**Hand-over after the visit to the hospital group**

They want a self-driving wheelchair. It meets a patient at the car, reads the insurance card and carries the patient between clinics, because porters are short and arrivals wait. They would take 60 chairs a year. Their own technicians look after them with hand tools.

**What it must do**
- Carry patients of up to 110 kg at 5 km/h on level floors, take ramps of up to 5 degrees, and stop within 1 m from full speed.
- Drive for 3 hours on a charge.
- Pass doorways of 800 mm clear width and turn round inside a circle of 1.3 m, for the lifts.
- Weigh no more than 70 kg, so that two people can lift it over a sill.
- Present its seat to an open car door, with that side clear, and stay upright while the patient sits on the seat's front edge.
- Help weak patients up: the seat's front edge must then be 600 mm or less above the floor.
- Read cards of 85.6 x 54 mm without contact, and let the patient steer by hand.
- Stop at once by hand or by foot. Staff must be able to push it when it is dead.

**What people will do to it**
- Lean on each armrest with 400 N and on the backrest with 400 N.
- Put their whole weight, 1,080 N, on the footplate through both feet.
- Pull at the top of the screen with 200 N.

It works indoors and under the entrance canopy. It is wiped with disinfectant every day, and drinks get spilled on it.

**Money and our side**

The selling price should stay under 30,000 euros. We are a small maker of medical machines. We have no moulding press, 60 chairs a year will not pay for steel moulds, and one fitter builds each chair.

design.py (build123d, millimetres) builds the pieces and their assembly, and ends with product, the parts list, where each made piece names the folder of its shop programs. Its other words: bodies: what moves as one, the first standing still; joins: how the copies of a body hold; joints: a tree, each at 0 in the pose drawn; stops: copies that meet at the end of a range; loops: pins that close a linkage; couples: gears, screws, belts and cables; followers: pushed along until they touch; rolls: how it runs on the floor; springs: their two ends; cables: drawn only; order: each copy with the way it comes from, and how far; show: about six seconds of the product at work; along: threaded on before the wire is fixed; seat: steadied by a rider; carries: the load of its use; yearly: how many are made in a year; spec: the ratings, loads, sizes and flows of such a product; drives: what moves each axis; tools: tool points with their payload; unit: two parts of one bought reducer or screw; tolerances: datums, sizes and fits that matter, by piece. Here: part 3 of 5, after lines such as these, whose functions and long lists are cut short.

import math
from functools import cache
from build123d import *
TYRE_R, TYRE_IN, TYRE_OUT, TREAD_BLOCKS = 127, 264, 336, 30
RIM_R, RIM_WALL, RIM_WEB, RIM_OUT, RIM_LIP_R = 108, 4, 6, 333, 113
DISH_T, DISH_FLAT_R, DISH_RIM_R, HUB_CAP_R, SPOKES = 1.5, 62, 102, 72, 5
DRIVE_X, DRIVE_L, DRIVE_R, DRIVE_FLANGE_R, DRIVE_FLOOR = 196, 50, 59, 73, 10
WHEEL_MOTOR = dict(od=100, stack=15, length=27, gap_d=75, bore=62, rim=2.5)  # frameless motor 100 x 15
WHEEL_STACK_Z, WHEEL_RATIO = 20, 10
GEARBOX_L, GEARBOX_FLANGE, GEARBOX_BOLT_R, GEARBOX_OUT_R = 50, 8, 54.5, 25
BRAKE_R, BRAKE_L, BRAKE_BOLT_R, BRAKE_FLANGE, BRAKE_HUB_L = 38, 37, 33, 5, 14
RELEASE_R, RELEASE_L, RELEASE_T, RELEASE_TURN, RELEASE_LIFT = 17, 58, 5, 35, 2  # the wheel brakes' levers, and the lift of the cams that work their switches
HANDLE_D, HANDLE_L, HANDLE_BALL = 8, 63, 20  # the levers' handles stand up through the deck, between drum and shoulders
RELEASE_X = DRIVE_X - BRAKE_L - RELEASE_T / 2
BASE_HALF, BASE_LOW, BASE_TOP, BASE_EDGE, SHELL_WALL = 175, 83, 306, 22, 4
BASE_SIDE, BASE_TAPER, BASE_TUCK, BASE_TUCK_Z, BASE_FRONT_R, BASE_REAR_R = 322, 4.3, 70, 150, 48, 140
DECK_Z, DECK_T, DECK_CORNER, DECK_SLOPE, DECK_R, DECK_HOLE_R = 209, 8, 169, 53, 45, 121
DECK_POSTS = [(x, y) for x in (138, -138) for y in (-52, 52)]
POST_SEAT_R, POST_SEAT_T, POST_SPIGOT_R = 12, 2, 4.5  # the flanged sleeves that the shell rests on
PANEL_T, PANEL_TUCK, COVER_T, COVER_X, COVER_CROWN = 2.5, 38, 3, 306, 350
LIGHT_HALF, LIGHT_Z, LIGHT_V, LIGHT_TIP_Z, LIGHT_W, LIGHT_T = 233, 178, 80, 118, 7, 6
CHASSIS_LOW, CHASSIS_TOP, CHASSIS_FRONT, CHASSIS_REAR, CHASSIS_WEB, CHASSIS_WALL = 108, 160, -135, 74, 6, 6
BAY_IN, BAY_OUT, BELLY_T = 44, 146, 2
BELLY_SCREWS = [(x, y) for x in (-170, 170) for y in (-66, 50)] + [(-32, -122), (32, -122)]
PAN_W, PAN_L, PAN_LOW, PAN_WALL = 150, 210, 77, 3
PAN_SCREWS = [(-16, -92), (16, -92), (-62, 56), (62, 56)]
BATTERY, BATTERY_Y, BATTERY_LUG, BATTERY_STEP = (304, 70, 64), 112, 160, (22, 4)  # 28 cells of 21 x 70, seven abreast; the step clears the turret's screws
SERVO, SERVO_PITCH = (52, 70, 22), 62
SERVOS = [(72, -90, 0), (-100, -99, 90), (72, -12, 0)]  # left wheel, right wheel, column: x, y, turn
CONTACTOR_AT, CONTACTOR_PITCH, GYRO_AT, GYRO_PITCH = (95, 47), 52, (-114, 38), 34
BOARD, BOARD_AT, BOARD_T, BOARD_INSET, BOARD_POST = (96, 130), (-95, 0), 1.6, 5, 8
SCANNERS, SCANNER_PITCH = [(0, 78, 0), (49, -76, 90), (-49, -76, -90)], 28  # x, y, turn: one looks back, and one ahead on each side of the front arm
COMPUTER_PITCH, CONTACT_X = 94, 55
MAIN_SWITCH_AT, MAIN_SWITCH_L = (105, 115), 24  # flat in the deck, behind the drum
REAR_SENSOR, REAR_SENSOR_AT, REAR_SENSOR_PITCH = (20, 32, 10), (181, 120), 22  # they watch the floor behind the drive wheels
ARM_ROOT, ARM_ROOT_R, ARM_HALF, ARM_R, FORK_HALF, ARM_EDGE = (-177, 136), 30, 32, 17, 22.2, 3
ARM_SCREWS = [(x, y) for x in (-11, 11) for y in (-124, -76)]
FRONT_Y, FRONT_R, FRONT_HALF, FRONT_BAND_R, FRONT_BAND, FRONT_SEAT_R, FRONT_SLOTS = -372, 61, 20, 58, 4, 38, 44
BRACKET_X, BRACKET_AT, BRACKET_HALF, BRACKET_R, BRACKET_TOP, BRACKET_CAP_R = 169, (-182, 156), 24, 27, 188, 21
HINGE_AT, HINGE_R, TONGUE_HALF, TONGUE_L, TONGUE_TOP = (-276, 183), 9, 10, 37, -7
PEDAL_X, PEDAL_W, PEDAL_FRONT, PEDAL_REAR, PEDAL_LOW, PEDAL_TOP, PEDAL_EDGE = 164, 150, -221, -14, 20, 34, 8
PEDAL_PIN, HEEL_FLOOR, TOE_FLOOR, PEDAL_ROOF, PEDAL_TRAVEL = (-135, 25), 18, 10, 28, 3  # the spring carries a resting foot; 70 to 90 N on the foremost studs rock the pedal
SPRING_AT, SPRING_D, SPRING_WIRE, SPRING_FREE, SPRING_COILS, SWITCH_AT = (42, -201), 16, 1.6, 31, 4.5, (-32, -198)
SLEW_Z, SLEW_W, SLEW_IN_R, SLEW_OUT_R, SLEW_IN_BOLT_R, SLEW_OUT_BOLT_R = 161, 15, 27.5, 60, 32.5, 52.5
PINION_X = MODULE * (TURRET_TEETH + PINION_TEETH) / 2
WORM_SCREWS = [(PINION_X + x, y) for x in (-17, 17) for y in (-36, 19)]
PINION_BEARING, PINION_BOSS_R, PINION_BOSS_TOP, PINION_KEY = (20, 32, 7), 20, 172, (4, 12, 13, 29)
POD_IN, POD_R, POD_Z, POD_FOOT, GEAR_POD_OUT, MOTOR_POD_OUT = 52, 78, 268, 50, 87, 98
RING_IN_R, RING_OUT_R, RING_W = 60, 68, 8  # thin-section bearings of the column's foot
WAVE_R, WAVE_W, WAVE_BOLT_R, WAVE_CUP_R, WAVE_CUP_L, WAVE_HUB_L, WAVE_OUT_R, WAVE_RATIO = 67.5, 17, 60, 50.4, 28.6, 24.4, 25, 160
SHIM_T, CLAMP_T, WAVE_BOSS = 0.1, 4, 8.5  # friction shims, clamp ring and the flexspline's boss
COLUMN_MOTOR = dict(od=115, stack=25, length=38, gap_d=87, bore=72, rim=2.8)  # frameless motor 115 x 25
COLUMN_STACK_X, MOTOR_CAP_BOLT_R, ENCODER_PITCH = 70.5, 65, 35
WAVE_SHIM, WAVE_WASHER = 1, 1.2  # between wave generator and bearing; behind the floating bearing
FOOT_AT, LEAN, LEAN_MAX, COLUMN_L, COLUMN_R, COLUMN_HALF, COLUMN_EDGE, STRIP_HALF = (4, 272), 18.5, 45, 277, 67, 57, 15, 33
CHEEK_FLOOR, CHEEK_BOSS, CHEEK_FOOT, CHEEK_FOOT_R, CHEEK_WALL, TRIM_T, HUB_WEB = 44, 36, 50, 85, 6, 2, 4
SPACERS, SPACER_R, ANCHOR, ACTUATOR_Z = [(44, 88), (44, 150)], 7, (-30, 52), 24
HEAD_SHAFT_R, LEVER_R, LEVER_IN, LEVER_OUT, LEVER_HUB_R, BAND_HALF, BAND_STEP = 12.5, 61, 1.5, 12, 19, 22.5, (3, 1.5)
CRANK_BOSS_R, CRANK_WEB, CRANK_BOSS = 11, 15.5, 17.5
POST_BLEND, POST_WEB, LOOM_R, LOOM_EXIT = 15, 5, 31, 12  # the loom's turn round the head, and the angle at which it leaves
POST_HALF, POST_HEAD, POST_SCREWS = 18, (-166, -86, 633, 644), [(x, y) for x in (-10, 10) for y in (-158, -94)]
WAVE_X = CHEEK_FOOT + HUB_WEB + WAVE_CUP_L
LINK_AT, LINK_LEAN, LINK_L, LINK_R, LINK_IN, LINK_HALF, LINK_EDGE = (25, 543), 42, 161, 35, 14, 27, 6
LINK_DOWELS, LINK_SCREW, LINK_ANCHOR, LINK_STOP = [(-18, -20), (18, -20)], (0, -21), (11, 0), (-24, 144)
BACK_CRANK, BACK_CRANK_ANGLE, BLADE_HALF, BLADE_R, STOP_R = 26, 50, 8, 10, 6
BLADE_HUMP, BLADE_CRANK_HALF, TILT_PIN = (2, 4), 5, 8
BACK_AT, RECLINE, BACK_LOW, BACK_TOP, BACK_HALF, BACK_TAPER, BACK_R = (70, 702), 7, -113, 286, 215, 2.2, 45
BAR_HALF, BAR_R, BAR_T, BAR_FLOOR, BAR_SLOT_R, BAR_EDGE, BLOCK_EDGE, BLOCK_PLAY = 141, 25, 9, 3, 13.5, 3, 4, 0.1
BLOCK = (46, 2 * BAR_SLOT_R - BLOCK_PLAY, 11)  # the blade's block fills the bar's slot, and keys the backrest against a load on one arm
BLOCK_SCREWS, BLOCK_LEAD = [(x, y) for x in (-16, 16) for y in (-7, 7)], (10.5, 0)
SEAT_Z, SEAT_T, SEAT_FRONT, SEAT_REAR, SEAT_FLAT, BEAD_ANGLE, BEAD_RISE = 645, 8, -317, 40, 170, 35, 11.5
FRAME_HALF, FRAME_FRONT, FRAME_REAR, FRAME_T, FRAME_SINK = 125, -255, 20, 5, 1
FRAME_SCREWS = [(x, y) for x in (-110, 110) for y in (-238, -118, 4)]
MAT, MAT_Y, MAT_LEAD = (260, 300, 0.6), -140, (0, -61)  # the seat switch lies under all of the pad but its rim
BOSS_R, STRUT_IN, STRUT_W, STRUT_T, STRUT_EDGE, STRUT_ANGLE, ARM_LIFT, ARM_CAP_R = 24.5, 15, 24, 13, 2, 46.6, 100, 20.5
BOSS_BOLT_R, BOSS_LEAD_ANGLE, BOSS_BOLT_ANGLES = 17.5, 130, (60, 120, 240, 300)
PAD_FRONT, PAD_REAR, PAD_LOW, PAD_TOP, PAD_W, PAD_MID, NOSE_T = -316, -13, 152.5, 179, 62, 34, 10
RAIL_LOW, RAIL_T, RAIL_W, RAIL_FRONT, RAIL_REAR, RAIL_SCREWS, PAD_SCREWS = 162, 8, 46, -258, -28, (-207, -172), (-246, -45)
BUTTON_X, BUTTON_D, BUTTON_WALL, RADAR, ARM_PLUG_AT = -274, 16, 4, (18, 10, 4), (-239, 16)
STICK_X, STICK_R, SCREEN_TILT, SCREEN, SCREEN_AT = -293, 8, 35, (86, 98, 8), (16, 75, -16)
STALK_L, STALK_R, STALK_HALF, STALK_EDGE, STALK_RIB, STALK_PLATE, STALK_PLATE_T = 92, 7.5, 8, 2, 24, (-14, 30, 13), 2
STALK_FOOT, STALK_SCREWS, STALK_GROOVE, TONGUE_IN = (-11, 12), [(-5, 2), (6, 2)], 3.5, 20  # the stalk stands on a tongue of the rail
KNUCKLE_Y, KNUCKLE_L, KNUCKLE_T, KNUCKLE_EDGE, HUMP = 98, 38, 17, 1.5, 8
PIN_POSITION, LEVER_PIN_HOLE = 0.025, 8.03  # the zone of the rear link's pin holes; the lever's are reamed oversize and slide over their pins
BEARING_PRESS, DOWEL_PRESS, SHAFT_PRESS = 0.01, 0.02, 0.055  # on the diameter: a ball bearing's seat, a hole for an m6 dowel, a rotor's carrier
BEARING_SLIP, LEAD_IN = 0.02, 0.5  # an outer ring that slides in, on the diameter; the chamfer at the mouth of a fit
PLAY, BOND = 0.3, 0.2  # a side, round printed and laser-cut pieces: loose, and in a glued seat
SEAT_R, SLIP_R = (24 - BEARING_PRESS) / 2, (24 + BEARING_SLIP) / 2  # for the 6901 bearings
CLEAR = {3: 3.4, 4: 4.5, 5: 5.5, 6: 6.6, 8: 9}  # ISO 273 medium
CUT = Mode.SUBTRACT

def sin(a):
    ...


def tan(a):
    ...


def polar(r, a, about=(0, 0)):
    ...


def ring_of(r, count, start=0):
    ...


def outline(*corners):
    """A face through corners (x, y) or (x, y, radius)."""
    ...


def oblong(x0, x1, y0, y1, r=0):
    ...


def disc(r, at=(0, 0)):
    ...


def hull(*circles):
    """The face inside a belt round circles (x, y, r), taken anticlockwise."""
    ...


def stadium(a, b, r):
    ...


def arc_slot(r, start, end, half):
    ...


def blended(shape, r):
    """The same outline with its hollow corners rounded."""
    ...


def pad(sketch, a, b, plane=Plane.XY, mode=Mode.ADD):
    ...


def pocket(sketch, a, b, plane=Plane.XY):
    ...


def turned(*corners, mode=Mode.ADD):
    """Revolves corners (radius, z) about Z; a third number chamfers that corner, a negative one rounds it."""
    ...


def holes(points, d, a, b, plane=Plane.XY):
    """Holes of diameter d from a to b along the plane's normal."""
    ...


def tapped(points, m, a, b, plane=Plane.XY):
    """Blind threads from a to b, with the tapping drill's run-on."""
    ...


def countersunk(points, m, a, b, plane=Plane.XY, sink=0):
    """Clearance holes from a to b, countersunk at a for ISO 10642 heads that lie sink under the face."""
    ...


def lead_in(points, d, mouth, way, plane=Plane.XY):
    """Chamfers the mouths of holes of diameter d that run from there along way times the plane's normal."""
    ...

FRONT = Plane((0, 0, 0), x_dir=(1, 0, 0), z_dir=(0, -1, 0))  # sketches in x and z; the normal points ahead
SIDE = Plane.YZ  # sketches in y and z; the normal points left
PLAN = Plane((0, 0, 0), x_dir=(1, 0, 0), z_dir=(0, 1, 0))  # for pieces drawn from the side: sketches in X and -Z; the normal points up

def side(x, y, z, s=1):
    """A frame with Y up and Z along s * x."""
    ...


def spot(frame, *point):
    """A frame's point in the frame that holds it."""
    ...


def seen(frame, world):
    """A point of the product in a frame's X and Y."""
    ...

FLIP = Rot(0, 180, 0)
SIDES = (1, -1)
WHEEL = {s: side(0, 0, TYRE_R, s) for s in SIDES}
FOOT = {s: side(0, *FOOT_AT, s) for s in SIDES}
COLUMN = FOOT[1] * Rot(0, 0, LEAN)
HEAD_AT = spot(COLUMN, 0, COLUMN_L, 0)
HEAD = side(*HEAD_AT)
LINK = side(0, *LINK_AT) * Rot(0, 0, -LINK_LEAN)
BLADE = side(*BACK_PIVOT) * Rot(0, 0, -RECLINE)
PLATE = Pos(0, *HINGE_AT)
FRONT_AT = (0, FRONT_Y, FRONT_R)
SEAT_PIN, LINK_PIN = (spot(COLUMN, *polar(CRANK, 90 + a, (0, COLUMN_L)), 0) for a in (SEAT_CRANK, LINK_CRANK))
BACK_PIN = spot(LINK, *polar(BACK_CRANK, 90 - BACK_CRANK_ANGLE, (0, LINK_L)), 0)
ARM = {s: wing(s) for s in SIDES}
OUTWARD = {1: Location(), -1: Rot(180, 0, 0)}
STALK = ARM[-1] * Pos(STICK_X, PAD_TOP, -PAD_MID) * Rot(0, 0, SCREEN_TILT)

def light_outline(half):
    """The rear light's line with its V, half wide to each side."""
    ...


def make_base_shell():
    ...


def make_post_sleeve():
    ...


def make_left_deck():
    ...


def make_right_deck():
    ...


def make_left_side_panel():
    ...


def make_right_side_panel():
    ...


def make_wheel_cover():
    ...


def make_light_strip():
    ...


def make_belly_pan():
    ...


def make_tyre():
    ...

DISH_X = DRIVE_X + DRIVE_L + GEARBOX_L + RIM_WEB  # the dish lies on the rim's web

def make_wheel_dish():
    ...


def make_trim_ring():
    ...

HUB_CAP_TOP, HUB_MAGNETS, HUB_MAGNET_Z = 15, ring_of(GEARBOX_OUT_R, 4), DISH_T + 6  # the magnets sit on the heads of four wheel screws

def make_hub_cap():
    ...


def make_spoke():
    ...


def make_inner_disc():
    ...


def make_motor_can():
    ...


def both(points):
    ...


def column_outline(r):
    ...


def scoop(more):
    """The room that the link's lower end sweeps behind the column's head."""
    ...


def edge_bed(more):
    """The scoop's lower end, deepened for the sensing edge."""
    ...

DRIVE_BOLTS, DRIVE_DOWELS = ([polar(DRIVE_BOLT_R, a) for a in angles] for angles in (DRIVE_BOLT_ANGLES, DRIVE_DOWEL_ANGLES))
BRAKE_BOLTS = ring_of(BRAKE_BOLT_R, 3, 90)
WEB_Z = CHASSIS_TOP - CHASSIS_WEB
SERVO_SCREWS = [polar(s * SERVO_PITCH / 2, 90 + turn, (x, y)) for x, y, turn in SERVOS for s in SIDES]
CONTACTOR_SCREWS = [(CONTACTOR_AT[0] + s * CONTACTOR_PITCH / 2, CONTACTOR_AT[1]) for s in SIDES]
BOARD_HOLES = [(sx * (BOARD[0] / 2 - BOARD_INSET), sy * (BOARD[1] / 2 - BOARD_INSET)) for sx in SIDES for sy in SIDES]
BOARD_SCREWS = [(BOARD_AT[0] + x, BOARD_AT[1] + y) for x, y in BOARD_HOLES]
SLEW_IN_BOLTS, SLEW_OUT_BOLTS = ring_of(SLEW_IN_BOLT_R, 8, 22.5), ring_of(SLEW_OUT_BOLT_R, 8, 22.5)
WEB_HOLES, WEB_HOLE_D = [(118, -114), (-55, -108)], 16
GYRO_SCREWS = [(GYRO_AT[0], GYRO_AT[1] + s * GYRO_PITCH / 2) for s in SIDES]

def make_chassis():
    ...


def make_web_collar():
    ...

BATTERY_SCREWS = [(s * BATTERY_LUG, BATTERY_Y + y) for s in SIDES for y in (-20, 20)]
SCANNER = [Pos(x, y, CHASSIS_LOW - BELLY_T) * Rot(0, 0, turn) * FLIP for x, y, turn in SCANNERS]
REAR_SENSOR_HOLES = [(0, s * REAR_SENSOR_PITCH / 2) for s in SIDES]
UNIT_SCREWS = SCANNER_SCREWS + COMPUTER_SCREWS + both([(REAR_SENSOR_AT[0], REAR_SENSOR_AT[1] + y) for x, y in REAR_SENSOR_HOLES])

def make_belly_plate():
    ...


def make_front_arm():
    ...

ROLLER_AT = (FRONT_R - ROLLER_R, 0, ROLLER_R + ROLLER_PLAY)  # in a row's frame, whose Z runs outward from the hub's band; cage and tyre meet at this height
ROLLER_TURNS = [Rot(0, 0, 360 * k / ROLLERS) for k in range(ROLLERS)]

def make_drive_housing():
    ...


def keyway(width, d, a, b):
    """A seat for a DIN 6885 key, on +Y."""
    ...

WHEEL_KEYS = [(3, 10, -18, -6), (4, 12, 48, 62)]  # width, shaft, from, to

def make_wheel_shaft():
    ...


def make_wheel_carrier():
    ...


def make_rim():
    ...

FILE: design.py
def make_foot_hub():
    seat = RING_IN_R + BEARING_PRESS / 2
    with BuildPart() as hub:
        turned((13, -3), (15.98, -3, 0.4), (15.98, SHIM_T), (RING_IN_R + 2, SHIM_T, 0.4), (RING_IN_R + 2, POD_IN - CHEEK_FOOT), (seat, POD_IN - CHEEK_FOOT), (seat, 12, 0.6), (WAVE_CUP_R + 2.6, 12), (WAVE_CUP_R + 2.6, HUB_WEB - SHIM_T), (13, HUB_WEB - SHIM_T, 0.5))
        holes(ring_of(WAVE_OUT_R, 8, 22.5), CLEAR[6], 0, HUB_WEB)
    return hub.part


SEAL_Z = WAVE_BOSS + CLAMP_T - 7.5


def make_clamp_ring():
    """Spreads the screws' force over the flexspline's boss, centres it in the hub, and holds the grease seal."""
    top = WAVE_BOSS + CLAMP_T
    with BuildPart() as ring:
        turned((9, -HUB_WEB), (12.98, -HUB_WEB, 0.5), (12.98, 0.3), (15.98, 0.3, 0.5), (15.98, WAVE_BOSS), (32, WAVE_BOSS, 0.7), (32, top, 0.5), (13, top, 0.5), (13, SEAL_Z), (9, SEAL_Z))
        holes(ring_of(WAVE_OUT_R, 8, 22.5), CLEAR[6], WAVE_BOSS, top)
    return ring.part


GEAR_BEARING_Z = WAVE_HUB_L - WAVE_W + WAVE_SHIM


def make_gear_cap():
    hub = GEAR_BEARING_Z
    with BuildPart() as cap:
        turned((0, hub + 10), (0, hub + 7.5), (10, hub + 7.5), (10, hub + 6), (SLIP_R, hub + 6), (SLIP_R, hub + 0.6, 0.3), (17.5, hub + 0.6), (17.5, 1), (52, 1), (52, 0), (WAVE_R + 0.03, 0), (WAVE_R + 0.03, -3), (WAVE_R + 2.5, -3), (WAVE_R + 2.5, 4, 1), (22, 4), (22, hub + 10, 1))
        holes(ring_of(WAVE_BOLT_R, 12), CLEAR[6], 0, 4)
    return cap.part


MOTOR_CAP_L, MOTOR_LEAD = 17, (0, -49)


def make_motor_cap():
    r = COLUMN_MOTOR["od"] / 2
    with BuildPart() as cap:
        turned((9.5, MOTOR_CAP_L), (9.5, 14 + WAVE_WASHER), (SLIP_R, 14 + WAVE_WASHER), (SLIP_R, 8, 0.3), (r - 2.2, 8), (r - 2.2, -2), (r - 0.02, -2, 0.4), (r - 0.02, 0), (MOTOR_CAP_BOLT_R + 5, 0), (MOTOR_CAP_BOLT_R + 5, 4, 0.7), (r + 1.5, 4), (r + 1.5, 11, 1), (22, 11), (22, MOTOR_CAP_L, 0.5))
        holes(ring_of(MOTOR_CAP_BOLT_R, 6), CLEAR[5], 0, 4)
        holes([(s * ENCODER_PITCH / 2, 0) for s in SIDES], 3, 8, MOTOR_CAP_L)
        holes([MOTOR_LEAD], 11, 0, MOTOR_CAP_L)
    return cap.part


COLUMN_KEYS = [(5, 15, -31, -17), (5, 14, 85, 105)]
SHAFT_LOW, SEAL_JOURNAL = -MOTOR_POD_OUT - 16, 14.95  # 15 h11, hardened and ground for the grease seal


def make_column_shaft():
    hub, high, seat, tight = WAVE_X + WAVE_HUB_L, WAVE_X + WAVE_HUB_L + WAVE_SHIM + 6.5, -COLUMN_STACK_X + 4, (14 + SHAFT_PRESS) / 2
    with BuildPart() as shaft:
        turned((0, SHAFT_LOW), (6.003, SHAFT_LOW, 0.4), (6.003, SHAFT_LOW + 8), (6.9, SHAFT_LOW + 8), (6.9, seat - 17), (tight, seat - 15), (tight, seat), (7.5, seat), (7.5, POD_IN), (SEAL_JOURNAL / 2, POD_IN), (SEAL_JOURNAL / 2, WAVE_X), (6.99, WAVE_X), (6.99, hub), (6.003, hub), (6.003, high, 0.4), (0, high))
        for key in COLUMN_KEYS:
            keyway(*key)
    return shaft.part


# ---- Column's head, link and back blade
def shaft_tapped(r, half, m, deep):
    with BuildPart() as shaft:
        turned((0, -half), (r, -half, 0.5), (r, half, 0.5), (0, half))
        for s in SIDES:
            tapped([(0, 0)], m, s * half, s * (half - deep))
    return shaft.part


def make_spacer():
    return shaft_tapped(SPACER_R, CHEEK_FLOOR, 8, 16)


def make_head_shaft():
    return shaft_tapped(HEAD_SHAFT_R - 0.02, CHEEK_FLOOR + 4, 6, 16)


def make_back_shaft():
    return shaft_tapped(5.98, LINK_IN + 4, 6, 14)


def crank(centre, pin, s):
    """A lever's hub, web and boss, on its side s."""
    pad(hull((*centre, LEVER_HUB_R), (*pin, CRANK_BOSS_R)), s * LEVER_IN, s * CRANK_WEB)
    pad(disc(CRANK_BOSS_R, pin), s * LEVER_IN, s * CRANK_BOSS)
    pad(disc(LEVER_HUB_R, centre), s * LEVER_IN, s * (CHEEK_FLOOR - LEVER_IN))
    holes([centre], 28, 0, s * CHEEK_FLOOR)
    holes([pin], LIFT["pin"] - DOWEL_PRESS, 0, s * CRANK_BOSS)
    lead_in([pin], LIFT["pin"] - DOWEL_PRESS, s * CRANK_BOSS, -s)
    lead_in([centre], 28, s * LEVER_IN, s)
    lead_in([centre], 28, s * (CHEEK_FLOOR - LEVER_IN), -s)


def make_seat_post():
    at = lambda y, z, *r: (y - HEAD_AT[1], z - HEAD_AT[2], *r)
    front, rear, low, top = POST_HEAD
    post = outline(at(-119, 570), at(-90, 570), at(-113, low, 6.5), at(rear, low), at(rear, top, 1), at(front, top, 1), at(front, low), at(-138, low, 6.5))
    with BuildPart() as lever:
        pad(blended(post + disc(LEVER_R), POST_BLEND), LEVER_IN, CRANK_WEB)
        pad(post - disc(LEVER_R + 2.5), -POST_HALF, POST_HALF)
        pocket(arc_slot(38, 225, 415, 14), LEVER_IN + POST_WEB, CRANK_WEB)
        crank((0, 0), seen(HEAD, SEAT_PIN), 1)
        holes([(y - HEAD_AT[1], x) for x, y in POST_SCREWS], 6, low - HEAD_AT[2], top - HEAD_AT[2], PLAN)
    return lever.part


def make_link_lever():
    head, r = seen(LINK, HEAD_AT), LINK_R - 0.5
    foot = disc(r) & oblong(-40, 40, -40, -9)
    tongue = stadium(head, (0, 0), 18) & oblong(-200, 0, -200, -9)
    with BuildPart() as lever:
        pad(blended(disc(LEVER_R, head) + tongue + foot, 6.5), -LEVER_OUT, -LEVER_IN)
        pad(foot, -LINK_IN, LINK_IN)
        crank(head, seen(LINK, LINK_PIN), -1)
        pocket(stadium(*(polar(radius, LOOM_EXIT + LEAN + LINK_LEAN, head) for radius in (LOOM_R + 4, LEVER_R + 2)), 5), -LEVER_OUT, 3.5 - LEVER_OUT)  # the loom's groove
        holes(LINK_DOWELS, LEVER_PIN_HOLE, -LINK_IN, LINK_IN)
        holes([LINK_SCREW], 6, -LINK_IN, LINK_IN)
    return lever.part


def make_back_blade():
    x, y = seen(BLADE, (0, *BACK_AT))
    foot, face, pin = x + BAR_FLOOR, x + BAR_FLOOR + BLOCK[2], seen(BLADE, BACK_PIN)
    stop = seen(BLADE, spot(LINK, *LINK_STOP, 0))
    low, high = y - BLOCK[1] / 2, y + BLOCK[1] / 2
    blade = blade_outline(face, low, high, stop)
    web = (blade + hull((0, 0, BLADE_R), (*pin, TILT_PIN), (*BLADE_HUMP, BLADE_R))).faces()[0]
    with BuildPart() as piece:
        pad(web.fillet_2d(12, web.vertices().sort_by_distance((*polar(BLADE_R, 72, BLADE_HUMP), 0))[:1]), -BLADE_CRANK_HALF, BLADE_CRANK_HALF)
        pad(blade, -BLADE_HALF, BLADE_HALF)
        pad(oblong(low, high, -BLOCK[0] / 2, BLOCK[0] / 2, BLOCK_EDGE), foot, face, SIDE)
        pad(disc(BLADE_R), 0.2 - LINK_IN, LINK_IN - 0.2)
        holes([(0, 0)], 14, -LINK_IN, LINK_IN)
        holes([pin], TILT_PIN + 0.03, -BLADE_CRANK_HALF, BLADE_CRANK_HALF)
        pocket(disc(STOP_R + 0.3, polar(0.3, stop_normal(stop), stop)), -BLADE_HALF, BLADE_HALF)  # the stop pin's seat
        holes([(y + v, u) for u, v in BLOCK_SCREWS], 6, foot, face, SIDE)
        holes([(y + BLOCK_LEAD[1], s * (BLOCK_LEAD[0] + 0.3)) for s in SIDES], 5, foot, face, SIDE)
    return piece.part


def stop_normal(stop):
    """The way that the blade's lower edge faces; the stop pin lies 1 deep in it."""
    return math.degrees(math.atan2(stop[1], stop[0]) + math.acos((BLADE_R + STOP_R - 1) / math.hypot(*stop)))


def blade_outline(face, low, high, stop):
    """From the hub to the block, whose whole height it fills."""
    normal, reach = stop_normal(stop), Vector(face, high) - Vector(BLADE_HUMP)
    start, back = polar(BLADE_R, normal), polar(BLADE_R, math.degrees(math.atan2(reach.Y, reach.X) - math.acos(BLADE_R / reach.length)), BLADE_HUMP)
    heel = polar((low - start[1]) / sin(normal - 90), normal - 90, start)
    return outline(start, back, (face, high), (face - 3, high), (face - 3, low), (*heel, 6.3)) + stadium((0, 0), BLADE_HUMP, BLADE_R)


def make_seat_frame():
    front, rear, low, top = POST_HEAD
    high = SEAT_Z + SEAT_T
    with BuildPart() as frame:
        pad(oblong(-FRAME_HALF, FRAME_HALF, FRAME_FRONT, FRAME_REAR, 14), SEAT_Z - FRAME_T, SEAT_Z)
        pad(oblong(-72, 72, front - 14, FRAME_REAR - 24, 10), low, SEAT_Z - FRAME_T)
        pad(oblong(-30, 30, front - 12, rear + 12, 8), SEAT_Z, high)
        pocket(oblong(-62, 62, rear + 18, FRAME_REAR - 34, 8), low, SEAT_Z - FRAME_T)
        pocket(oblong(-POST_HALF - 0.1, POST_HALF + 0.1, front - 5, rear + 5, 4), low, top)
        countersunk(POST_SCREWS, 6, high, top)
        holes(FRAME_SCREWS, 5, low, SEAT_Z)
        holes([MAT_LEAD], 8, low, SEAT_Z)
    return frame.part


def make_arm_pivot():
    end = STRUT_IN + STRUT_W + 0.8
    with BuildPart() as pivot:
        turned((0, -4.5), (8, -4.5, 0.5), (8, 0), (BOSS_R, 0, 0.5), (BOSS_R, STRUT_IN - 0.3, 0.5), (9.98, STRUT_IN - 0.3), (9.98, end, 0.6), (0, end))
        tapped([(0, 0)], 6, end, end - 13)
        tapped([polar(BOSS_BOLT_R, a) for a in BOSS_BOLT_ANGLES], 6, 0, 9)
        holes([(BOSS_BOLT_R, 0)], 6, 0, STRUT_IN)
        holes([(-BOSS_BOLT_R, 0)], 8 - DOWEL_PRESS, 0, STRUT_IN)
    return pivot.part


RAIL_HOLES = [(x, PAD_MID - STRUT_IN - STRUT_W / 2) for x in RAIL_SCREWS]
STALK_BOLTS = [(STICK_X + x, y) for x, y in STALK_SCREWS]


def rail(sketch, bolts=()):
    with BuildPart() as bar:
        pad(sketch, -RAIL_T / 2, RAIL_T / 2)
        holes(RAIL_HOLES, CLEAR[6], -RAIL_T, RAIL_T)
        holes([(x, 0) for x in PAD_SCREWS], CLEAR[4], -RAIL_T, RAIL_T)
        for bolt in bolts:
            holes([bolt], CLEAR[5], -RAIL_T, RAIL_T)
    return bar.part


def make_arm_rail():
    return rail(oblong(RAIL_FRONT, RAIL_REAR, -RAIL_W / 2, RAIL_W / 2, 5))


def make_screen_rail():  # the right arm's; its tongue passes the stop button and carries the stalk
    half, tip, edge = RAIL_W / 2, STICK_X + STALK_FOOT[0], STALK_GROOVE - STALK_HALF
    return rail(outline((RAIL_FRONT, -half, 5), (RAIL_REAR, -half, 5), (RAIL_REAR, half, 5), (RAIL_FRONT + 12, half), (RAIL_FRONT + 2, TONGUE_IN), (tip, TONGUE_IN, 3), (tip, edge, 1), (RAIL_FRONT, edge, 4)), STALK_BOLTS)


def make_charge_contact():
    with BuildPart() as contact:
        turned((0, -2), (9, -2, 0.7), (9, 0), (2.5, 0), (2.5, 12, 0.5), (0, 12))
    return contact.part


def make_control_board():  # its circuits are coated and its plugs filled with gel, against spills
    with BuildPart() as board:
        pad(oblong(-BOARD[0] / 2, BOARD[0] / 2, -BOARD[1] / 2, BOARD[1] / 2, 4), 0, BOARD_T)
        holes(BOARD_HOLES, 3.2, 0, BOARD_T)
    return board.part


def make_pedal_spring():
    return make_tube(SPRING_D - 2 * SPRING_WIRE, SPRING_D, PEDAL_ROOF - TOE_FLOOR + 1.5)


# ---- Bought parts, to their catalogue sizes
HEADS = {"ISO4762": {3: (5.5, 3, 2.5), 4: (7, 4, 3), 5: (8.5, 5, 4), 6: (10, 6, 5), 8: (13, 8, 6)},  # diameter, height, key
         "ISO7380": {3: (5.7, 1.65, 2), 4: (7.6, 2.2, 2.5), 5: (9.5, 2.75, 3), 6: (10.5, 3.3, 4), 8: (14, 4.4, 5)},
         "ISO10642": {4: (8.96, 2.48, 2.5), 5: (11.2, 3.1, 3), 6: (13.44, 3.72, 4)}}


@cache
def make_screw(name):
    kind, size = name.split()
    m, length = (int(v) for v in size[1:].split("x"))
    d, high, key = HEADS[kind][m]
    head = {"ISO4762": [(m / 2, 0), (d / 2, 0), (d / 2, high, 0.1 * m), (0, high)], "ISO7380": [(m / 2, 0), (d / 2, 0), (d / 2, 0.2 * high), (0.7 * key, high), (0, high)], "ISO10642": [(m / 2, -high), (d / 2, 0), (0, 0)]}[kind]
    with BuildPart() as screw:
        turned((0, -length), (m / 2, -length), *head)
        with BuildSketch(Plane.XY.offset(head[-1][1])):
            RegularPolygon(key / 2, 6, major_radius=False)
        extrude(amount=-0.6 * high, mode=CUT)
    return screw.part


@cache
def make_tube(bore, outer, length):
    """Sleeves, shims and magnets."""
    with BuildPart() as tube:
        turned((bore / 2, 0), (outer / 2, 0), (outer / 2, length), (bore / 2, length))
    return tube.part


@cache
def make_pin(d, length):
    with BuildPart() as pin:
        turned((0, 0), (d / 2, 0, LEAD_IN), (d / 2, length, LEAD_IN), (0, length))
    return pin.part


@cache
def make_wrapped_bush(bore, outer, length):
    edge = (outer - bore) / 6
    with BuildPart() as bush:
        turned((bore / 2, 0, edge), (outer / 2, 0, edge), (outer / 2, length, edge), (bore / 2, length, edge))
    return bush.part


def make_bearing_ring(bore, outer, width, inner):
    race, ball = bore / 2 + 0.16 * (outer - bore) + 0.05 * (not inner), width / 5
    track = [(race, 0), (race, width / 2 - ball), (race + ball, width / 2), (race, width / 2 + ball), (race, width)]
    seat = (bore if inner else outer) / 2
    with BuildPart() as ring:
        turned((seat, 0, 0.3), *track, (seat, width, 0.3))
    return ring.part


def make_flanged_bush():
    with BuildPart() as bush:
        turned((12.5, 0.05), (17.5, 0.05), (17.5, 1.5), (14, 1.5), (14, 16.5, 0.4), (12.5, 16.5))
    return bush.part


def make_key(width, d, a, b):
    with BuildPart() as key:
        pad(stadium((0, -width / 2), (0, width / 2 - b + a), width / 2), 0, width, PLAN)
    return key.part


def key_seat(width, d, a, b):
    return Pos(0, d / 2 - 0.6 * width, a)


def make_block(w, d, h):
    """Small sealed units: plugs, radar modules, the seat switch."""
    with BuildPart() as block:
        pad(oblong(-w / 2, w / 2, -d / 2, d / 2, 1), 0, h)
    return block.part


def make_stop_button():
    """The panel's face is z = 0."""
    with BuildPart() as body:
        turned((0, -24), (BUTTON_D / 2, -24, 0.5), (BUTTON_D / 2, 0), (11, 0), (11, 5, 1), (5.1, 5), (5.1, -4), (0, -4))
    return body.part


def make_stop_knob():
    with BuildPart() as knob:
        turned((0, 0), (5, 0), (5, 9), (12, 9), (12, 16, -3), (0, 17))
    return knob.part


def make_insert():
    with BuildPart() as insert:
        turned((2, -6), (2.5, -6), (2.5, 0), (2, 0))
    return insert.part


def make_hexagon(across, high, bore, stud=0):
    """Nuts and standoffs; a standoff's stud points down, and its bore ends 10 deep."""
    with BuildPart() as piece:
        with BuildSketch():
            RegularPolygon(across / 2, 6, major_radius=False)
        extrude(amount=high)
        holes([(0, 0)], bore, high, max(high - 10, 2 if stud else 0))
        if stud:
            pad(disc(bore / 2), -stud, 0)
    return piece.part


def make_clinch_nut():
    with BuildPart() as nut:
        turned((2, -0.9), (2.7, -0.9), (2.7, 0), (3.95, 0), (3.95, 2), (2, 2))
    return nut.part


def make_friction_shim():
    with BuildPart() as shim:
        pad(disc(32) - disc(16.5), 0, SHIM_T)
        holes(ring_of(WAVE_OUT_R, 8, 22.5), CLEAR[6], 0, SHIM_T)
    return shim.part


SHAFT_SEAL_D = 15  # shaft diameter
SHAFT_SEAL_OD = 26  # outer diameter, of the housing's bore
SHAFT_SEAL_W = 7  # width
SHAFT_SEAL_DUST = 0  # dust lips: 0 for type A, 1 for type AS

def make_shaft_seal_seal():
    r, h, w = SHAFT_SEAL_D / 2, (SHAFT_SEAL_OD - SHAFT_SEAL_D) / 2, SHAFT_SEAL_W  # h is the room between shaft and housing
    ring = [(0.93, 0), (1, 0.1), (1, 0.9), (0.93, 1), (0.76, 1), (0.72, 0.95), (0.72, 0.28)]
    # the lip touches the shaft at 0.72 of the width: steep (45 deg) on the oil side, shallow (25 deg) on the air side
    lip = [(0.3, 0.28), (0.25, 0.42), (0.3, 0.56), (0.3, 0.76), (0.36, 0.8), (0.36, 0.88), (0.3, 0.95), (0.23, 0.95), (0, 0.72), (0.205, 0.28), (0.22, 0)]
    with BuildPart() as seal:
        with BuildSketch(Plane.XZ):
            with BuildLine():
                Polyline(*[(r + a * h, b * w) for a, b in ring], *[(r + a * w, b * w) for a, b in lip], close=True)
            make_face()
            with Locations((r + 0.34 * w, 0.66 * w)):
                Circle(0.07 * w)  # the garter spring, in its groove, a little to the air side of the edge
            if SHAFT_SEAL_DUST:
                with BuildLine():
                    Polyline(*[(r + a * w, b * w) for a, b in [(0.25, 0.02), (0.25, 0.2), (0, 0.1), (0, 0.04)]], close=True)
                make_face()
        revolve(axis=Axis.Z)
    return seal.part


def make_main_switch():
    """The deck's face is z = 0."""
    with BuildPart() as switch:
        turned((0, -MAIN_SWITCH_L), (BUTTON_D / 2, -MAIN_SWITCH_L, 0.5), (BUTTON_D / 2, 0), (9.5, 0), (9.5, 1.5, 1), (6.1, 1.5), (6.1, -7), (0, -7))
    return switch.part


def make_pinch_edge():
    """A rubber profile with a contact strip in it, bent into its bed."""
    with BuildPart() as edge:
        pad((edge_bed(-BOND) - scoop(1.5)) & column_outline(COLUMN_R - 0.5), -LINK_HALF - 1, LINK_HALF + 1)
    return edge.part


def make_rear_sensor():
    with BuildPart() as sensor:
        add(make_block(*REAR_SENSOR))
        holes(REAR_SENSOR_HOLES, 3, 0, 7)
    return sensor.part


def make_stator(motor):
    r, bore, tall = motor["od"] / 2, motor["gap_d"] / 2, (motor["length"] - motor["stack"]) / 2
    coil = [(bore + 1.3, 0), (bore + 1.3, -tall, 1.5), (r - motor["rim"], -tall, 1.5), (r - motor["rim"], 0)]
    with BuildPart() as stator:
        turned((bore, 0), *coil, (r, 0), (r, motor["stack"]), *[(c[0], motor["stack"] - c[1], *c[2:]) for c in coil[::-1]], (bore, motor["stack"]))
        for z in (-tall, motor["stack"] + tall):
            with Locations((0, 0, z)), PolarLocations((r + bore) / 2, 24, 7.5):
                Box(r - bore + 2, 1.2, 1.5 * tall, mode=CUT)  # between the coils
    return stator.part


def make_rotor(motor):
    r = motor["gap_d"] / 2 - 0.6
    with BuildPart() as rotor:
        turned((motor["bore"] / 2, 0), (r, 0), (r, motor["stack"] + 4), (motor["bore"] / 2, motor["stack"] + 4))
        with PolarLocations(r, 28):
            Box(5, 0.6, 100, mode=CUT)  # between the magnets
    return rotor.part


def keyed_bore(d, width, a, b):
    pocket(disc(d / 2) + oblong(-width / 2, width / 2, 0, d / 2 + 0.46 * width), a, b)


def make_brake_body():
    with BuildPart() as body:
        turned((11.5, 0), (BRAKE_R, 0), (BRAKE_R, BRAKE_FLANGE), (11.5, BRAKE_FLANGE))
        turned((11.5, 10.6), (BRAKE_R - 0.5, 10.6), (BRAKE_R - 0.5, 14.6), (BRAKE_R, 14.6), (BRAKE_R, BRAKE_L, 0.8), (11.5, BRAKE_L))  # armature and coil
        for p in BRAKE_BOLTS:
            pad(disc(3.5, p), BRAKE_FLANGE, 10.6)
        holes(BRAKE_BOLTS, 4.3, 0, BRAKE_L)
    return body.part


def make_brake_lever():
    """Turns a cam that draws the armature off the disc, and stays there. Only while it stands upright does the lobe on its hub hold the switch closed."""
    with BuildPart() as lever:
        pad(hull((0, 0, RELEASE_R), (0, RELEASE_R + RELEASE_LIFT - 10, 10)) + oblong(-5, 5, 4 - RELEASE_L, 0), 0.05 - RELEASE_T / 2, RELEASE_T / 2)
        pad(disc(6), RELEASE_L - 12, RELEASE_L, FRONT)
        holes([(0, 0)], 6, RELEASE_L - 10, RELEASE_L, FRONT)
    return lever.part


def make_release_handle():
    with BuildPart() as handle:
        turned((0, -9), (3, -9, 0.5), (3, 0), (HANDLE_D / 2, 0), (HANDLE_D / 2, HANDLE_L), (0, HANDLE_L))
        add(Solid.make_sphere(HANDLE_BALL / 2).moved(Pos(0, 0, HANDLE_L)))
    return handle.part


def make_release_switch():
    """The plunger's tip, pressed in, is the origin."""
    with BuildPart() as switch:
        pad(oblong(-10, 10, -RELEASE_T / 2, 6 - RELEASE_T / 2, 0.5), -9.5, -1)
        holes([(0, 0)], 3.1, -8, -1)
    return switch.part


def make_release_plunger():
    with BuildPart() as plunger:
        turned((0, -6.5), (1.5, -6.5), (1.5, 0, -1.4), (0, 0))
    return plunger.part


def make_brake_disc(d, key):
    """Drawn released, with its air gap on each side."""
    with BuildPart() as rotor:
        turned((0, BRAKE_FLANGE + 0.25), (28.5, BRAKE_FLANGE + 0.25), (28.5, 10.35), (11, 10.35), (11, BRAKE_FLANGE + BRAKE_HUB_L), (0, BRAKE_FLANGE + BRAKE_HUB_L))
        keyed_bore(d, key, 0, BRAKE_L)
    return rotor.part


def make_gearbox_case():
    with BuildPart() as case:
        turned((12.1, -4), (WHEEL_MOTOR["od"] / 2, -4, 0.5), (WHEEL_MOTOR["od"] / 2, 0), (DRIVE_R, 0), (DRIVE_R, GEARBOX_FLANGE, 0.7), (45, GEARBOX_FLANGE), (45, GEARBOX_L - 6, 1), (31.6, GEARBOX_L - 6), (31.6, 20), (12.1, 20))
        holes(ring_of(GEARBOX_BOLT_R, 6), CLEAR[5], 0, GEARBOX_FLANGE)
    return case.part


def make_gearbox_output():
    with BuildPart() as flange:
        turned((0, 20.1), (31.5, 20.1), (31.5, GEARBOX_L, 0.5), (12.48, GEARBOX_L), (12.48, GEARBOX_L + 4, 0.5), (0, GEARBOX_L + 4))
        holes(ring_of(GEARBOX_OUT_R, 8), 6, GEARBOX_L, GEARBOX_L - 12)
    return flange.part


def make_gearbox_input():
    with BuildPart() as sun:
        turned((0, -4), (12, -4), (12, 20), (0, 20))
        keyed_bore(12, 4, -4, 16)
    return sun.part


def make_circular_spline():
    with BuildPart() as ring:
        turned((WAVE_CUP_R + 0.5, 0), (WAVE_R, 0, 1.3), (WAVE_R, WAVE_W, 1.3), (WAVE_CUP_R + 0.5, WAVE_W))
        holes(ring_of(WAVE_BOLT_R, 12), CLEAR[6], 0, WAVE_W)
    return ring.part


def make_flexspline():
    r, low = WAVE_CUP_R, -WAVE_CUP_L
    with BuildPart() as cup:
        turned((16, low), (32, low), (32, low + 0.6), (r - 0.6, low + 0.6, 4.2), (r - 0.6, -1.2), (r, 0), (r, WAVE_W), (r - 1.8, WAVE_W), (r - 1.8, low + 1.8, 3.6), (32, low + 1.8), (32, low + WAVE_BOSS), (16, low + WAVE_BOSS))
        holes(ring_of(WAVE_OUT_R, 8, 22.5), CLEAR[6], low, 0)
    return cup.part


def make_wave_generator():
    with BuildPart() as plug:
        turned((0, 0), (48.3, 0), (48.3, WAVE_W - 0.3), (44.5, WAVE_W - 0.3), (44.5, 10), (38.8, 10), (38.8, WAVE_W - 0.3), (15.7, WAVE_W - 0.3), (15.7, WAVE_HUB_L), (0, WAVE_HUB_L))
        keyed_bore(14, 5, 0, WAVE_HUB_L)
    return plug.part


def make_encoder():
    with BuildPart() as encoder:
        turned((4, 0), (22, 0), (22, 2), (14, 2), (14, 6, 0.5), (0, 6), (0, 2.5), (4, 2.5))
        holes([(s * ENCODER_PITCH / 2, 0) for s in SIDES], CLEAR[3], 0, 2)
    return encoder.part


def make_slew_ring(inner):
    with BuildPart() as ring:
        if inner:
            turned((SLEW_IN_R, 0, 0.6), (42.4, 0), (42.4, SLEW_W), (SLEW_IN_R, SLEW_W, 0.6))
            holes(SLEW_IN_BOLTS, 5, 0, SLEW_W)
        else:
            turned((42.5, 0), (SLEW_OUT_R, 0, 0.6), (SLEW_OUT_R, SLEW_W, 0.6), (42.5, SLEW_W))
            holes(SLEW_OUT_BOLTS, CLEAR[5], 0, SLEW_W)
            holes(SLEW_OUT_BOLTS, 9.5, 0, 5.4)
    return ring.part


def make_worm_motor():
    with BuildPart() as motor:
        pad(oblong(-22, 22, -42, 24, 3), -38, 0)
        pad(disc(10), 0, 3)
        pad(disc(18, (0, -19)), 42, 92, FRONT)
        pad(disc(13, (0, -19)), 92, 102, FRONT)  # feedback
        holes([(0, 0)], PINION_KEY[1] + 0.1, -35, 3)
        holes([(0, 0)], 20.2, -22.05, -15.95)  # room for the worm wheel's hub
        holes([(x - PINION_X, y) for x, y in WORM_SCREWS], 4, -6, 0)
    return motor.part


def make_worm_shaft():
    with BuildPart() as shaft:
        turned((0, -34.9), (PINION_KEY[1] / 2, -34.9), (PINION_KEY[1] / 2, PINION_KEY[3] + 2, 0.4), (0, PINION_KEY[3] + 2))
        pad(disc(10), -22, -16)
        keyway(*PINION_KEY)
    return shaft.part


LIFT = dict(pin=12, lug=10, half=19, box=44, tube=11.5, reach=164, motor=16, offset=40, motor_end=122, rod=8, rod_l=135)
TILT = dict(pin=8, lug=8, half=13.5, box=32, tube=10, reach=106, motor=13, offset=-24, motor_end=100, rod=7, rod_l=106)


def make_actuator(a):
    """A screw actuator's case: the rear eye at the origin, the tube along Y, the motor beside it."""
    near, far = (-a["tube"] - 1, a["offset"] + a["motor"] + 1) if a["offset"] > 0 else (a["tube"] + 1, a["offset"] - a["motor"] - 1)
    with BuildPart() as case:
        pad(disc(a["lug"]) + oblong(-a["lug"], a["lug"], 0, a["lug"] + 2), -a["half"], a["half"])
        pad(oblong(near, far, -a["half"], a["half"], 6), a["lug"] + 2, a["box"], PLAN)
        pad(disc(a["tube"]), a["box"], a["reach"], PLAN)
        pad(disc(a["motor"], (a["offset"], 0)), a["box"], a["motor_end"], PLAN)
        holes([(0, 0)], 2 * a["rod"] + 0.1, a["box"], a["reach"], PLAN)
        holes([(0, 0)], a["pin"] + 0.05, -a["half"], a["half"])
    return case.part


def make_lift_rod():
    with BuildPart() as rod:
        pad(disc(LIFT["rod"]), -LIFT["rod_l"], -14, PLAN)
        pad(disc(11) + oblong(-5, 5, -15, 0), -6, 6)
        holes([(0, 0)], LIFT["pin"] + 0.05, -6, 6)
    return rod.part


def make_tilt_rod():
    with BuildPart() as rod:
        pad(disc(TILT["rod"]), -TILT["rod_l"], -32, PLAN)
        pad(disc(TILT["rod"]) + oblong(-TILT["rod"], TILT["rod"], -33, 0), -10, 10)
        pocket(oblong(-8, 8, -27, 8), -BLADE_CRANK_HALF - 0.2, BLADE_CRANK_HALF + 0.2)
        holes([(0, 0)], TILT_PIN, -10, 10)
    return rod.part


def make_cased(w, length, high, pitch, m):
    """A cased unit, screwed down through a flange at each end."""
    with BuildPart() as unit:
        pad(oblong(-w / 2, w / 2, -length / 2, length / 2, 3), 0, 3)
        pad(oblong(-w / 2, w / 2, 5 - pitch / 2, pitch / 2 - 5, 3), 3, high)
        holes([(0, s * pitch / 2) for s in SIDES], CLEAR[m], 0, 3)
    return unit.part


def make_battery():
    w, d, h = BATTERY
    with BuildPart() as battery:
        step, low = BATTERY_STEP[0] - d / 2, h - BATTERY_STEP[1]
        pad(outline((-d / 2, 0, 3), (d / 2, 0, 3), (d / 2, h, 3), (step + 4, h), (step, low), (-d / 2, low, 3)), -w / 2, w / 2, SIDE)
        pad(oblong(-BATTERY_LUG - 8, BATTERY_LUG + 8, 5 - d / 2, d / 2 - 5, 4), 0, 10)
        holes([(x, y - BATTERY_Y) for x, y in BATTERY_SCREWS], 5, 0, 10)
    return battery.part


def make_scanner():
    with BuildPart() as scanner:
        pad(oblong(-19, 19, -19, 19, 4), 0, 12)
        pad(disc(17), 12, 24)
        holes([(s * SCANNER_PITCH / 2, -SCANNER_PITCH / 2) for s in SIDES], 3, 0, 7)
    return scanner.part


def make_computer():
    with BuildPart() as computer:
        pad(oblong(-52, 52, -32, 32, 4), 0, 22)
        holes([(s * COMPUTER_PITCH / 2, 0) for s in SIDES], 3, 0, 7)
    return computer.part


SWITCH_H, PLUNGER_LOW = 10, 5


def make_pedal_switch():
    with BuildPart() as switch:
        pad(oblong(-18, 18, -7, 7, 2), 0, 3)
        pad(oblong(-10, 10, -7, 7, 1), 3, SWITCH_H)
        holes([(-14, 0), (14, 0)], CLEAR[3], 0, 3)
        holes([(0, 0)], 4.1, PLUNGER_LOW - 4, SWITCH_H)
    return switch.part


def make_joystick_base():
    with BuildPart() as base:
        turned((0, -14), (STICK_R - PLAY, -14, 0.5), (STICK_R - PLAY, 0), (STICK_R + 1.5, 0), (STICK_R + 1.5, 0.6), (0, 0.6))
        add(Solid.make_sphere(4.25).moved(Pos(0, 0, -1)), mode=CUT)
    return base.part


def make_joystick_lever():
    with BuildPart() as lever:
        Sphere(4.2)
        turned((0, 0), (3.4, 2), (1.6, 7.5), (9.5, 7.5, -2.5), (9.5, 13, -2.5), (0, 13))
    return lever.part


def make_display():
    w, h = (size / 2 - 2 - PLAY for size in SCREEN[:2])
    with BuildPart() as display:
        pad(oblong(-w, w, -h, h, 5), 0, SCREEN[2] - 2)
    return display.part


def make_led_bar():
    with BuildPart() as bar:
        pad(light_outline(6), 0, 3)
    return bar.part


# ---- Where the pieces lie
def on(frame, points, z, turn=Location()):
    """Places at points of a frame's XY, at the height z."""
    return [frame * Pos(*p, z) * turn for p in points]


def aimed(foot, pin):
    """The frames of an actuator's case and of its rod, between two points."""
    turn = Rot(0, 0, math.degrees(math.atan2(foot[1] - pin[1], pin[2] - foot[2])))
    return side(*foot) * turn, side(foot[0], *pin[1:]) * turn


WORLD, MIDDLE, BOTH_WAYS = Location(), [(0, 0)], (Location(), FLIP)
DRIVE = {s: WHEEL[s] * Pos(0, 0, DRIVE_X) for s in SIDES}
WHEEL_BRAKE_AT = {s: DRIVE[s] * Rot(180, 0, 0) for s in SIDES}  # Z inward, Y down
RELEASE = {s: WHEEL_BRAKE_AT[s] * Pos(0, 0, DRIVE_X - RELEASE_X) for s in SIDES}
RELEASE_SWITCH = {s: RELEASE[s] * Pos(0, RELEASE_R + RELEASE_LIFT) * FRONT.location for s in SIDES}  # Z up
MAIN_SWITCH = Pos(*MAIN_SWITCH_AT, DECK_Z)
FLANK = {s: Rot(0, 0, s * BASE_TAPER) * side(s * BASE_SIDE, -BASE_SIDE * tan(BASE_TAPER), 0, s) for s in SIDES}
FRONT_AXLE, FRONT_ARM, SWIVEL_MOTOR = side(*FRONT_AT), side(0, *ARM_ROOT), Pos(PINION_X, 0, WEB_Z)
ROWS = [FRONT_AXLE * way * Pos(0, 0, FRONT_BAND) for way in BOTH_WAYS]
ROLLER = [row * turn * Pos(*ROLLER_AT) * FRONT.location for row in ROWS for turn in ROLLER_TURNS]  # Z along the pin
BRACKET = {s: side(s * BRACKET_X, *BRACKET_AT) for s in SIDES}
HINGE = {s: side(s * BRACKET_X, *HINGE_AT) for s in SIDES}
PEDAL = {s: PLATE * Pos(s * PEDAL_X, 0) for s in SIDES}
SWITCH = {s: PEDAL[s] * Pos(*SWITCH_AT, TOE_FLOOR) for s in SIDES}
CHEEKS, LINK_CHEEKS = [COLUMN * way for way in BOTH_WAYS], [LINK * way for way in BOTH_WAYS]
GEAR_CAP, MOTOR_CAP = FOOT[1] * Pos(0, 0, WAVE_X + WAVE_W), FOOT[-1] * Pos(0, 0, MOTOR_POD_OUT)
WAVE_OUTPUT = COLUMN * Pos(0, 0, WAVE_X - WAVE_CUP_L)
SEAT_CASE, SEAT_ROD = aimed(spot(COLUMN, *ANCHOR, ACTUATOR_Z), SEAT_PIN)
LINK_CASE, LINK_ROD = aimed(spot(COLUMN, *ANCHOR, -ACTUATOR_Z), LINK_PIN)
BACK_CASE, BACK_ROD = aimed(spot(LINK, *LINK_ANCHOR, 0), BACK_PIN)
ARM_LEVEL = {s: ARM[s] * Pos(0, 0, s * PAD_MID) * PLAN.location for s in SIDES}  # Z up, on the pad's middle line
RAIL = {s: ARM_LEVEL[s] * Pos(0, 0, RAIL_LOW + RAIL_T / 2) * OUTWARD[s] for s in SIDES}
STICK = ARM_LEVEL[1] * Pos(STICK_X, 0, PAD_TOP)
SCREEN_FRAME = STALK * Plane(SCREEN_AT, x_dir=(0, 0, -1), z_dir=(1, 0, 0)).location
KNUCKLE = SCREEN_FRAME * Pos(0, KNUCKLE_Y - SCREEN_AT[1], -HUMP)
BELLY_LOW, BOARD_Z, POST_TOP = CHASSIS_LOW - BELLY_T, WEB_Z - BOARD_POST, DECK_Z - DECK_T - SHELL_WALL - POST_SEAT_T
BUTTON = ARM[-1] * Pos(BUTTON_X, (PAD_LOW + PAD_TOP) / 2, -PAD_MID - PAD_W / 2) * OUTWARD[-1]
CAP_BEARINGS = (GEAR_CAP * Pos(0, 0, GEAR_BEARING_Z), MOTOR_CAP * Pos(0, 0, 8))
TURNS = [Rot(0, 0, 0), Rot(0, 0, 180)]
SPOKE_START, CAP_Z = 90, STRUT_IN + STRUT_W + 0.8

if __name__ == "__main__":
    screw, tube, pin, bush = make_screw, make_tube, make_pin, make_wrapped_bush
    outer_ring, inner_ring = (make_bearing_ring(12, 24, 6, inner) for inner in (False, True))
    brake_body, lift_case, lift_rod = make_brake_body(), make_actuator(LIFT), make_lift_rod()
    assembly = Compound(children=[
        WORLD * make_chassis(),  # Chassis-1
        WORLD * make_base_shell(),  # Base shell-1
        Pos(0, 0, DECK_Z - DECK_T) * make_left_deck(),  # Left deck-1
        Pos(0, 0, DECK_Z - DECK_T) * make_right_deck(),  # Right deck-1
        *[p * make_hexagon(8, POST_TOP - CHASSIS_TOP, 5, 6) for p in on(WORLD, DECK_POSTS, CHASSIS_TOP)],  # Deck post
        *[p * make_post_sleeve() for p in on(WORLD, DECK_POSTS, POST_TOP)],  # Post sleeve
        *[p * screw("ISO10642 M5x20") for p in on(WORLD, DECK_POSTS, DECK_Z)],  # Deck screw
        FLANK[1] * make_left_side_panel(),  # Left side panel-1
        FLANK[-1] * make_right_side_panel(),  # Right side panel-1
        *[WHEEL[s] * Pos(0, 0, COVER_X) * make_wheel_cover() for s in SIDES],  # Wheel cover
        FRONT.location * Pos(0, 0, -BASE_HALF) * make_light_strip(),  # Light strip-1
        FRONT.location * Pos(0, 0, LIGHT_T - BASE_HALF) * make_led_bar(),  # LED bar-1
        Pos(0, 0, BELLY_LOW) * make_belly_plate(),  # Belly plate-1
        *[p * screw("ISO7380 M4x10") for p in on(WORLD, BELLY_SCREWS, BELLY_LOW, FLIP)],  # Belly screw
        *[p * make_clinch_nut() for p in on(WORLD, PAN_SCREWS, CHASSIS_LOW)],  # Clinch nut
        Pos(0, 0, PAN_LOW) * make_belly_pan(),  # Belly pan-1
        *[p * screw("ISO4762 M4x10") for p in on(WORLD, PAN_SCREWS, BELLY_LOW - 6, FLIP)],  # Pan screw
        *[Pos(s * CONTACT_X, 40, PAN_LOW) * make_charge_contact() for s in SIDES],  # Charge contact
        *[Pos(s * CONTACT_X, 40, PAN_LOW + PAN_WALL + 0.05) * make_hexagon(8, 4.7, 5) for s in SIDES],  # Contact nut
        Pos(0, BATTERY_Y, CHASSIS_LOW) * make_battery(),  # Battery-1
        *[p * screw("ISO7380 M5x10") for p in on(WORLD, BATTERY_SCREWS, BELLY_LOW, FLIP)],  # Battery screw
        MAIN_SWITCH * make_main_switch(),  # Main switch-1
        MAIN_SWITCH * Pos(0, 0, -4.5) * tube(0, 12, 6),  # Main switch cap-1
        MAIN_SWITCH * Pos(0, 0, -DECK_T - 3) * make_hexagon(19, 3, BUTTON_D),  # Main switch nut-1
        *[p * make_rear_sensor() for p in on(WORLD, both([REAR_SENSOR_AT]), BELLY_LOW, FLIP)],  # Rear sensor
        *[frame * make_scanner() for frame in SCANNER],  # Scanner
        Pos(0, -14, BELLY_LOW) * FLIP * make_computer(),  # Computer-1
        *[p * screw("ISO7380 M3x8") for p in on(WORLD, UNIT_SCREWS, CHASSIS_LOW)],  # Unit screw
        *[Pos(x, y, WEB_Z) * Rot(0, 0, turn) * FLIP * make_cased(*SERVO, SERVO_PITCH, 4) for x, y, turn in SERVOS],  # Servo drive
        Pos(*CONTACTOR_AT, WEB_Z) * Rot(0, 0, 90) * FLIP * make_cased(30, 62, 30, CONTACTOR_PITCH, 4),  # Contactor-1
        *[p * screw("ISO7380 M4x8") for p in on(WORLD, SERVO_SCREWS + CONTACTOR_SCREWS, WEB_Z - 3, FLIP)],  # Flange screw
        *[p * make_hexagon(5.5, BOARD_POST, 3, 6) for p in on(WORLD, BOARD_SCREWS, WEB_Z, FLIP)],  # Board post
        Pos(*BOARD_AT, BOARD_Z) * FLIP * make_control_board(),  # Control board-1
        *[p * screw("ISO7380 M3x6") for p in on(WORLD, BOARD_SCREWS, BOARD_Z - BOARD_T, FLIP)],  # Board screw
        Pos(*GYRO_AT, CHASSIS_TOP) * make_cased(22, 42, 10, GYRO_PITCH, 3),  # Tilt sensor-1
        *[p * screw("ISO7380 M3x8") for p in on(WORLD, GYRO_SCREWS, CHASSIS_TOP + 3)],  # Tilt sensor screw
        *[p * make_web_collar() for p in on(WORLD, WEB_HOLES, CHASSIS_TOP)],  # Web collar

        *[DRIVE[s] * make_drive_housing() for s in SIDES],  # Drive housing
        *[p * pin(6, 16) for s in SIDES for p in on(DRIVE[s], DRIVE_DOWELS, -8)],  # Drive dowel
        *[p * screw("ISO4762 M6x20") for s in SIDES for p in on(DRIVE[s], DRIVE_BOLTS, DRIVE_FLOOR)],  # Drive screw
        *[DRIVE[s] * Pos(0, 0, DRIVE_FLOOR - 6) * outer_ring for s in SIDES],  # Motor bearing outer
        *[DRIVE[s] * Pos(0, 0, DRIVE_FLOOR - 6) * inner_ring for s in SIDES],  # Motor bearing inner
        *[DRIVE[s] * Pos(0, 0, WHEEL_STACK_Z) * make_stator(WHEEL_MOTOR) for s in SIDES],  # Wheel stator
        *[DRIVE[s] * Pos(0, 0, WHEEL_STACK_Z - 2) * make_rotor(WHEEL_MOTOR) for s in SIDES],  # Wheel rotor
        *[DRIVE[s] * Pos(0, 0, WHEEL_STACK_Z - 2) * make_wheel_carrier() for s in SIDES],  # Wheel carrier
        *[DRIVE[s] * make_wheel_shaft() for s in SIDES],  # Wheel shaft
        *[DRIVE[s] * key_seat(*WHEEL_KEYS[0]) * make_key(*WHEEL_KEYS[0]) for s in SIDES],  # Wheel brake key
        *[DRIVE[s] * key_seat(*WHEEL_KEYS[1]) * make_key(*WHEEL_KEYS[1]) for s in SIDES],  # Gearbox key

        *[WHEEL_BRAKE_AT[s] * brake_body for s in SIDES],  # Wheel brake
        *[DRIVE[s] * FLIP * make_brake_disc(10, 3) for s in SIDES],  # Wheel brake disc
        *[RELEASE[s] * make_brake_lever() for s in SIDES],  # Brake lever
        *[RELEASE[s] * FRONT.location * Pos(0, 0, RELEASE_L) * make_release_handle() for s in SIDES],  # Release handle
        *[RELEASE_SWITCH[s] * make_release_switch() for s in SIDES],  # Release switch
        *[RELEASE_SWITCH[s] * make_release_plunger() for s in SIDES],  # Release plunger
        *[p * screw("ISO4762 M4x45") for f in (*WHEEL_BRAKE_AT.values(), COLUMN * Pos(0, 0, -CHEEK_BOSS)) for p in on(f, BRAKE_BOLTS, BRAKE_L)],  # Brake screw
        *[DRIVE[s] * Pos(0, 0, DRIVE_L) * make_gearbox_case() for s in SIDES],  # Gearbox case
        *[DRIVE[s] * Pos(0, 0, DRIVE_L) * make_gearbox_input() for s in SIDES],  # Gearbox input
        *[DRIVE[s] * Pos(0, 0, DRIVE_L) * make_gearbox_output() for s in SIDES],  # Gearbox output
        *[p * screw("ISO4762 M5x16") for s in SIDES for p in on(DRIVE[s], ring_of(GEARBOX_BOLT_R, 6), DRIVE_L + GEARBOX_FLANGE)],  # Gearbox screw
        *[DRIVE[s] * Pos(0, 0, DRIVE_FLOOR + 7) * make_motor_can() for s in SIDES],  # Motor can
        *[WHEEL[s] * Pos(0, 0, DISH_X - RIM_WEB) * make_rim() for s in SIDES],  # Rim
        *[WHEEL[s] * Pos(0, 0, (TYRE_IN + TYRE_OUT) / 2) * make_tyre() for s in SIDES],  # Tyre
        *[WHEEL[s] * Pos(0, 0, TYRE_IN + 1) * make_inner_disc() for s in SIDES],  # Inner disc
        *[WHEEL[s] * Pos(0, 0, TYRE_OUT - 5) * make_trim_ring() for s in SIDES],  # Trim ring
        *[WHEEL[s] * Pos(0, 0, DISH_X) * make_wheel_dish() for s in SIDES],  # Wheel dish
        *[p * screw("ISO4762 M6x16") for s in SIDES for p in on(WHEEL[s], ring_of(GEARBOX_OUT_R, 8), DISH_X + DISH_T)],  # Wheel screw
        *[WHEEL[s] * Pos(0, 0, DISH_X) * make_hub_cap() for s in SIDES],  # Hub cap
        *[p * tube(0, 10, 3) for s in SIDES for p in on(WHEEL[s], HUB_MAGNETS, DISH_X + HUB_MAGNET_Z)],  # Hub magnet
        *[WHEEL[s] * Pos(0, 0, DISH_X) * Rot(0, 0, SPOKE_START + 360 * k / SPOKES) * make_spoke() for s in SIDES for k in range(SPOKES)],  # Spoke

        FRONT_ARM * make_front_arm(),  # Front arm-1
        *[p * screw("ISO7380 M8x20") for p in on(WORLD, ARM_SCREWS, CHASSIS_TOP - 3.5)],  # Arm screw
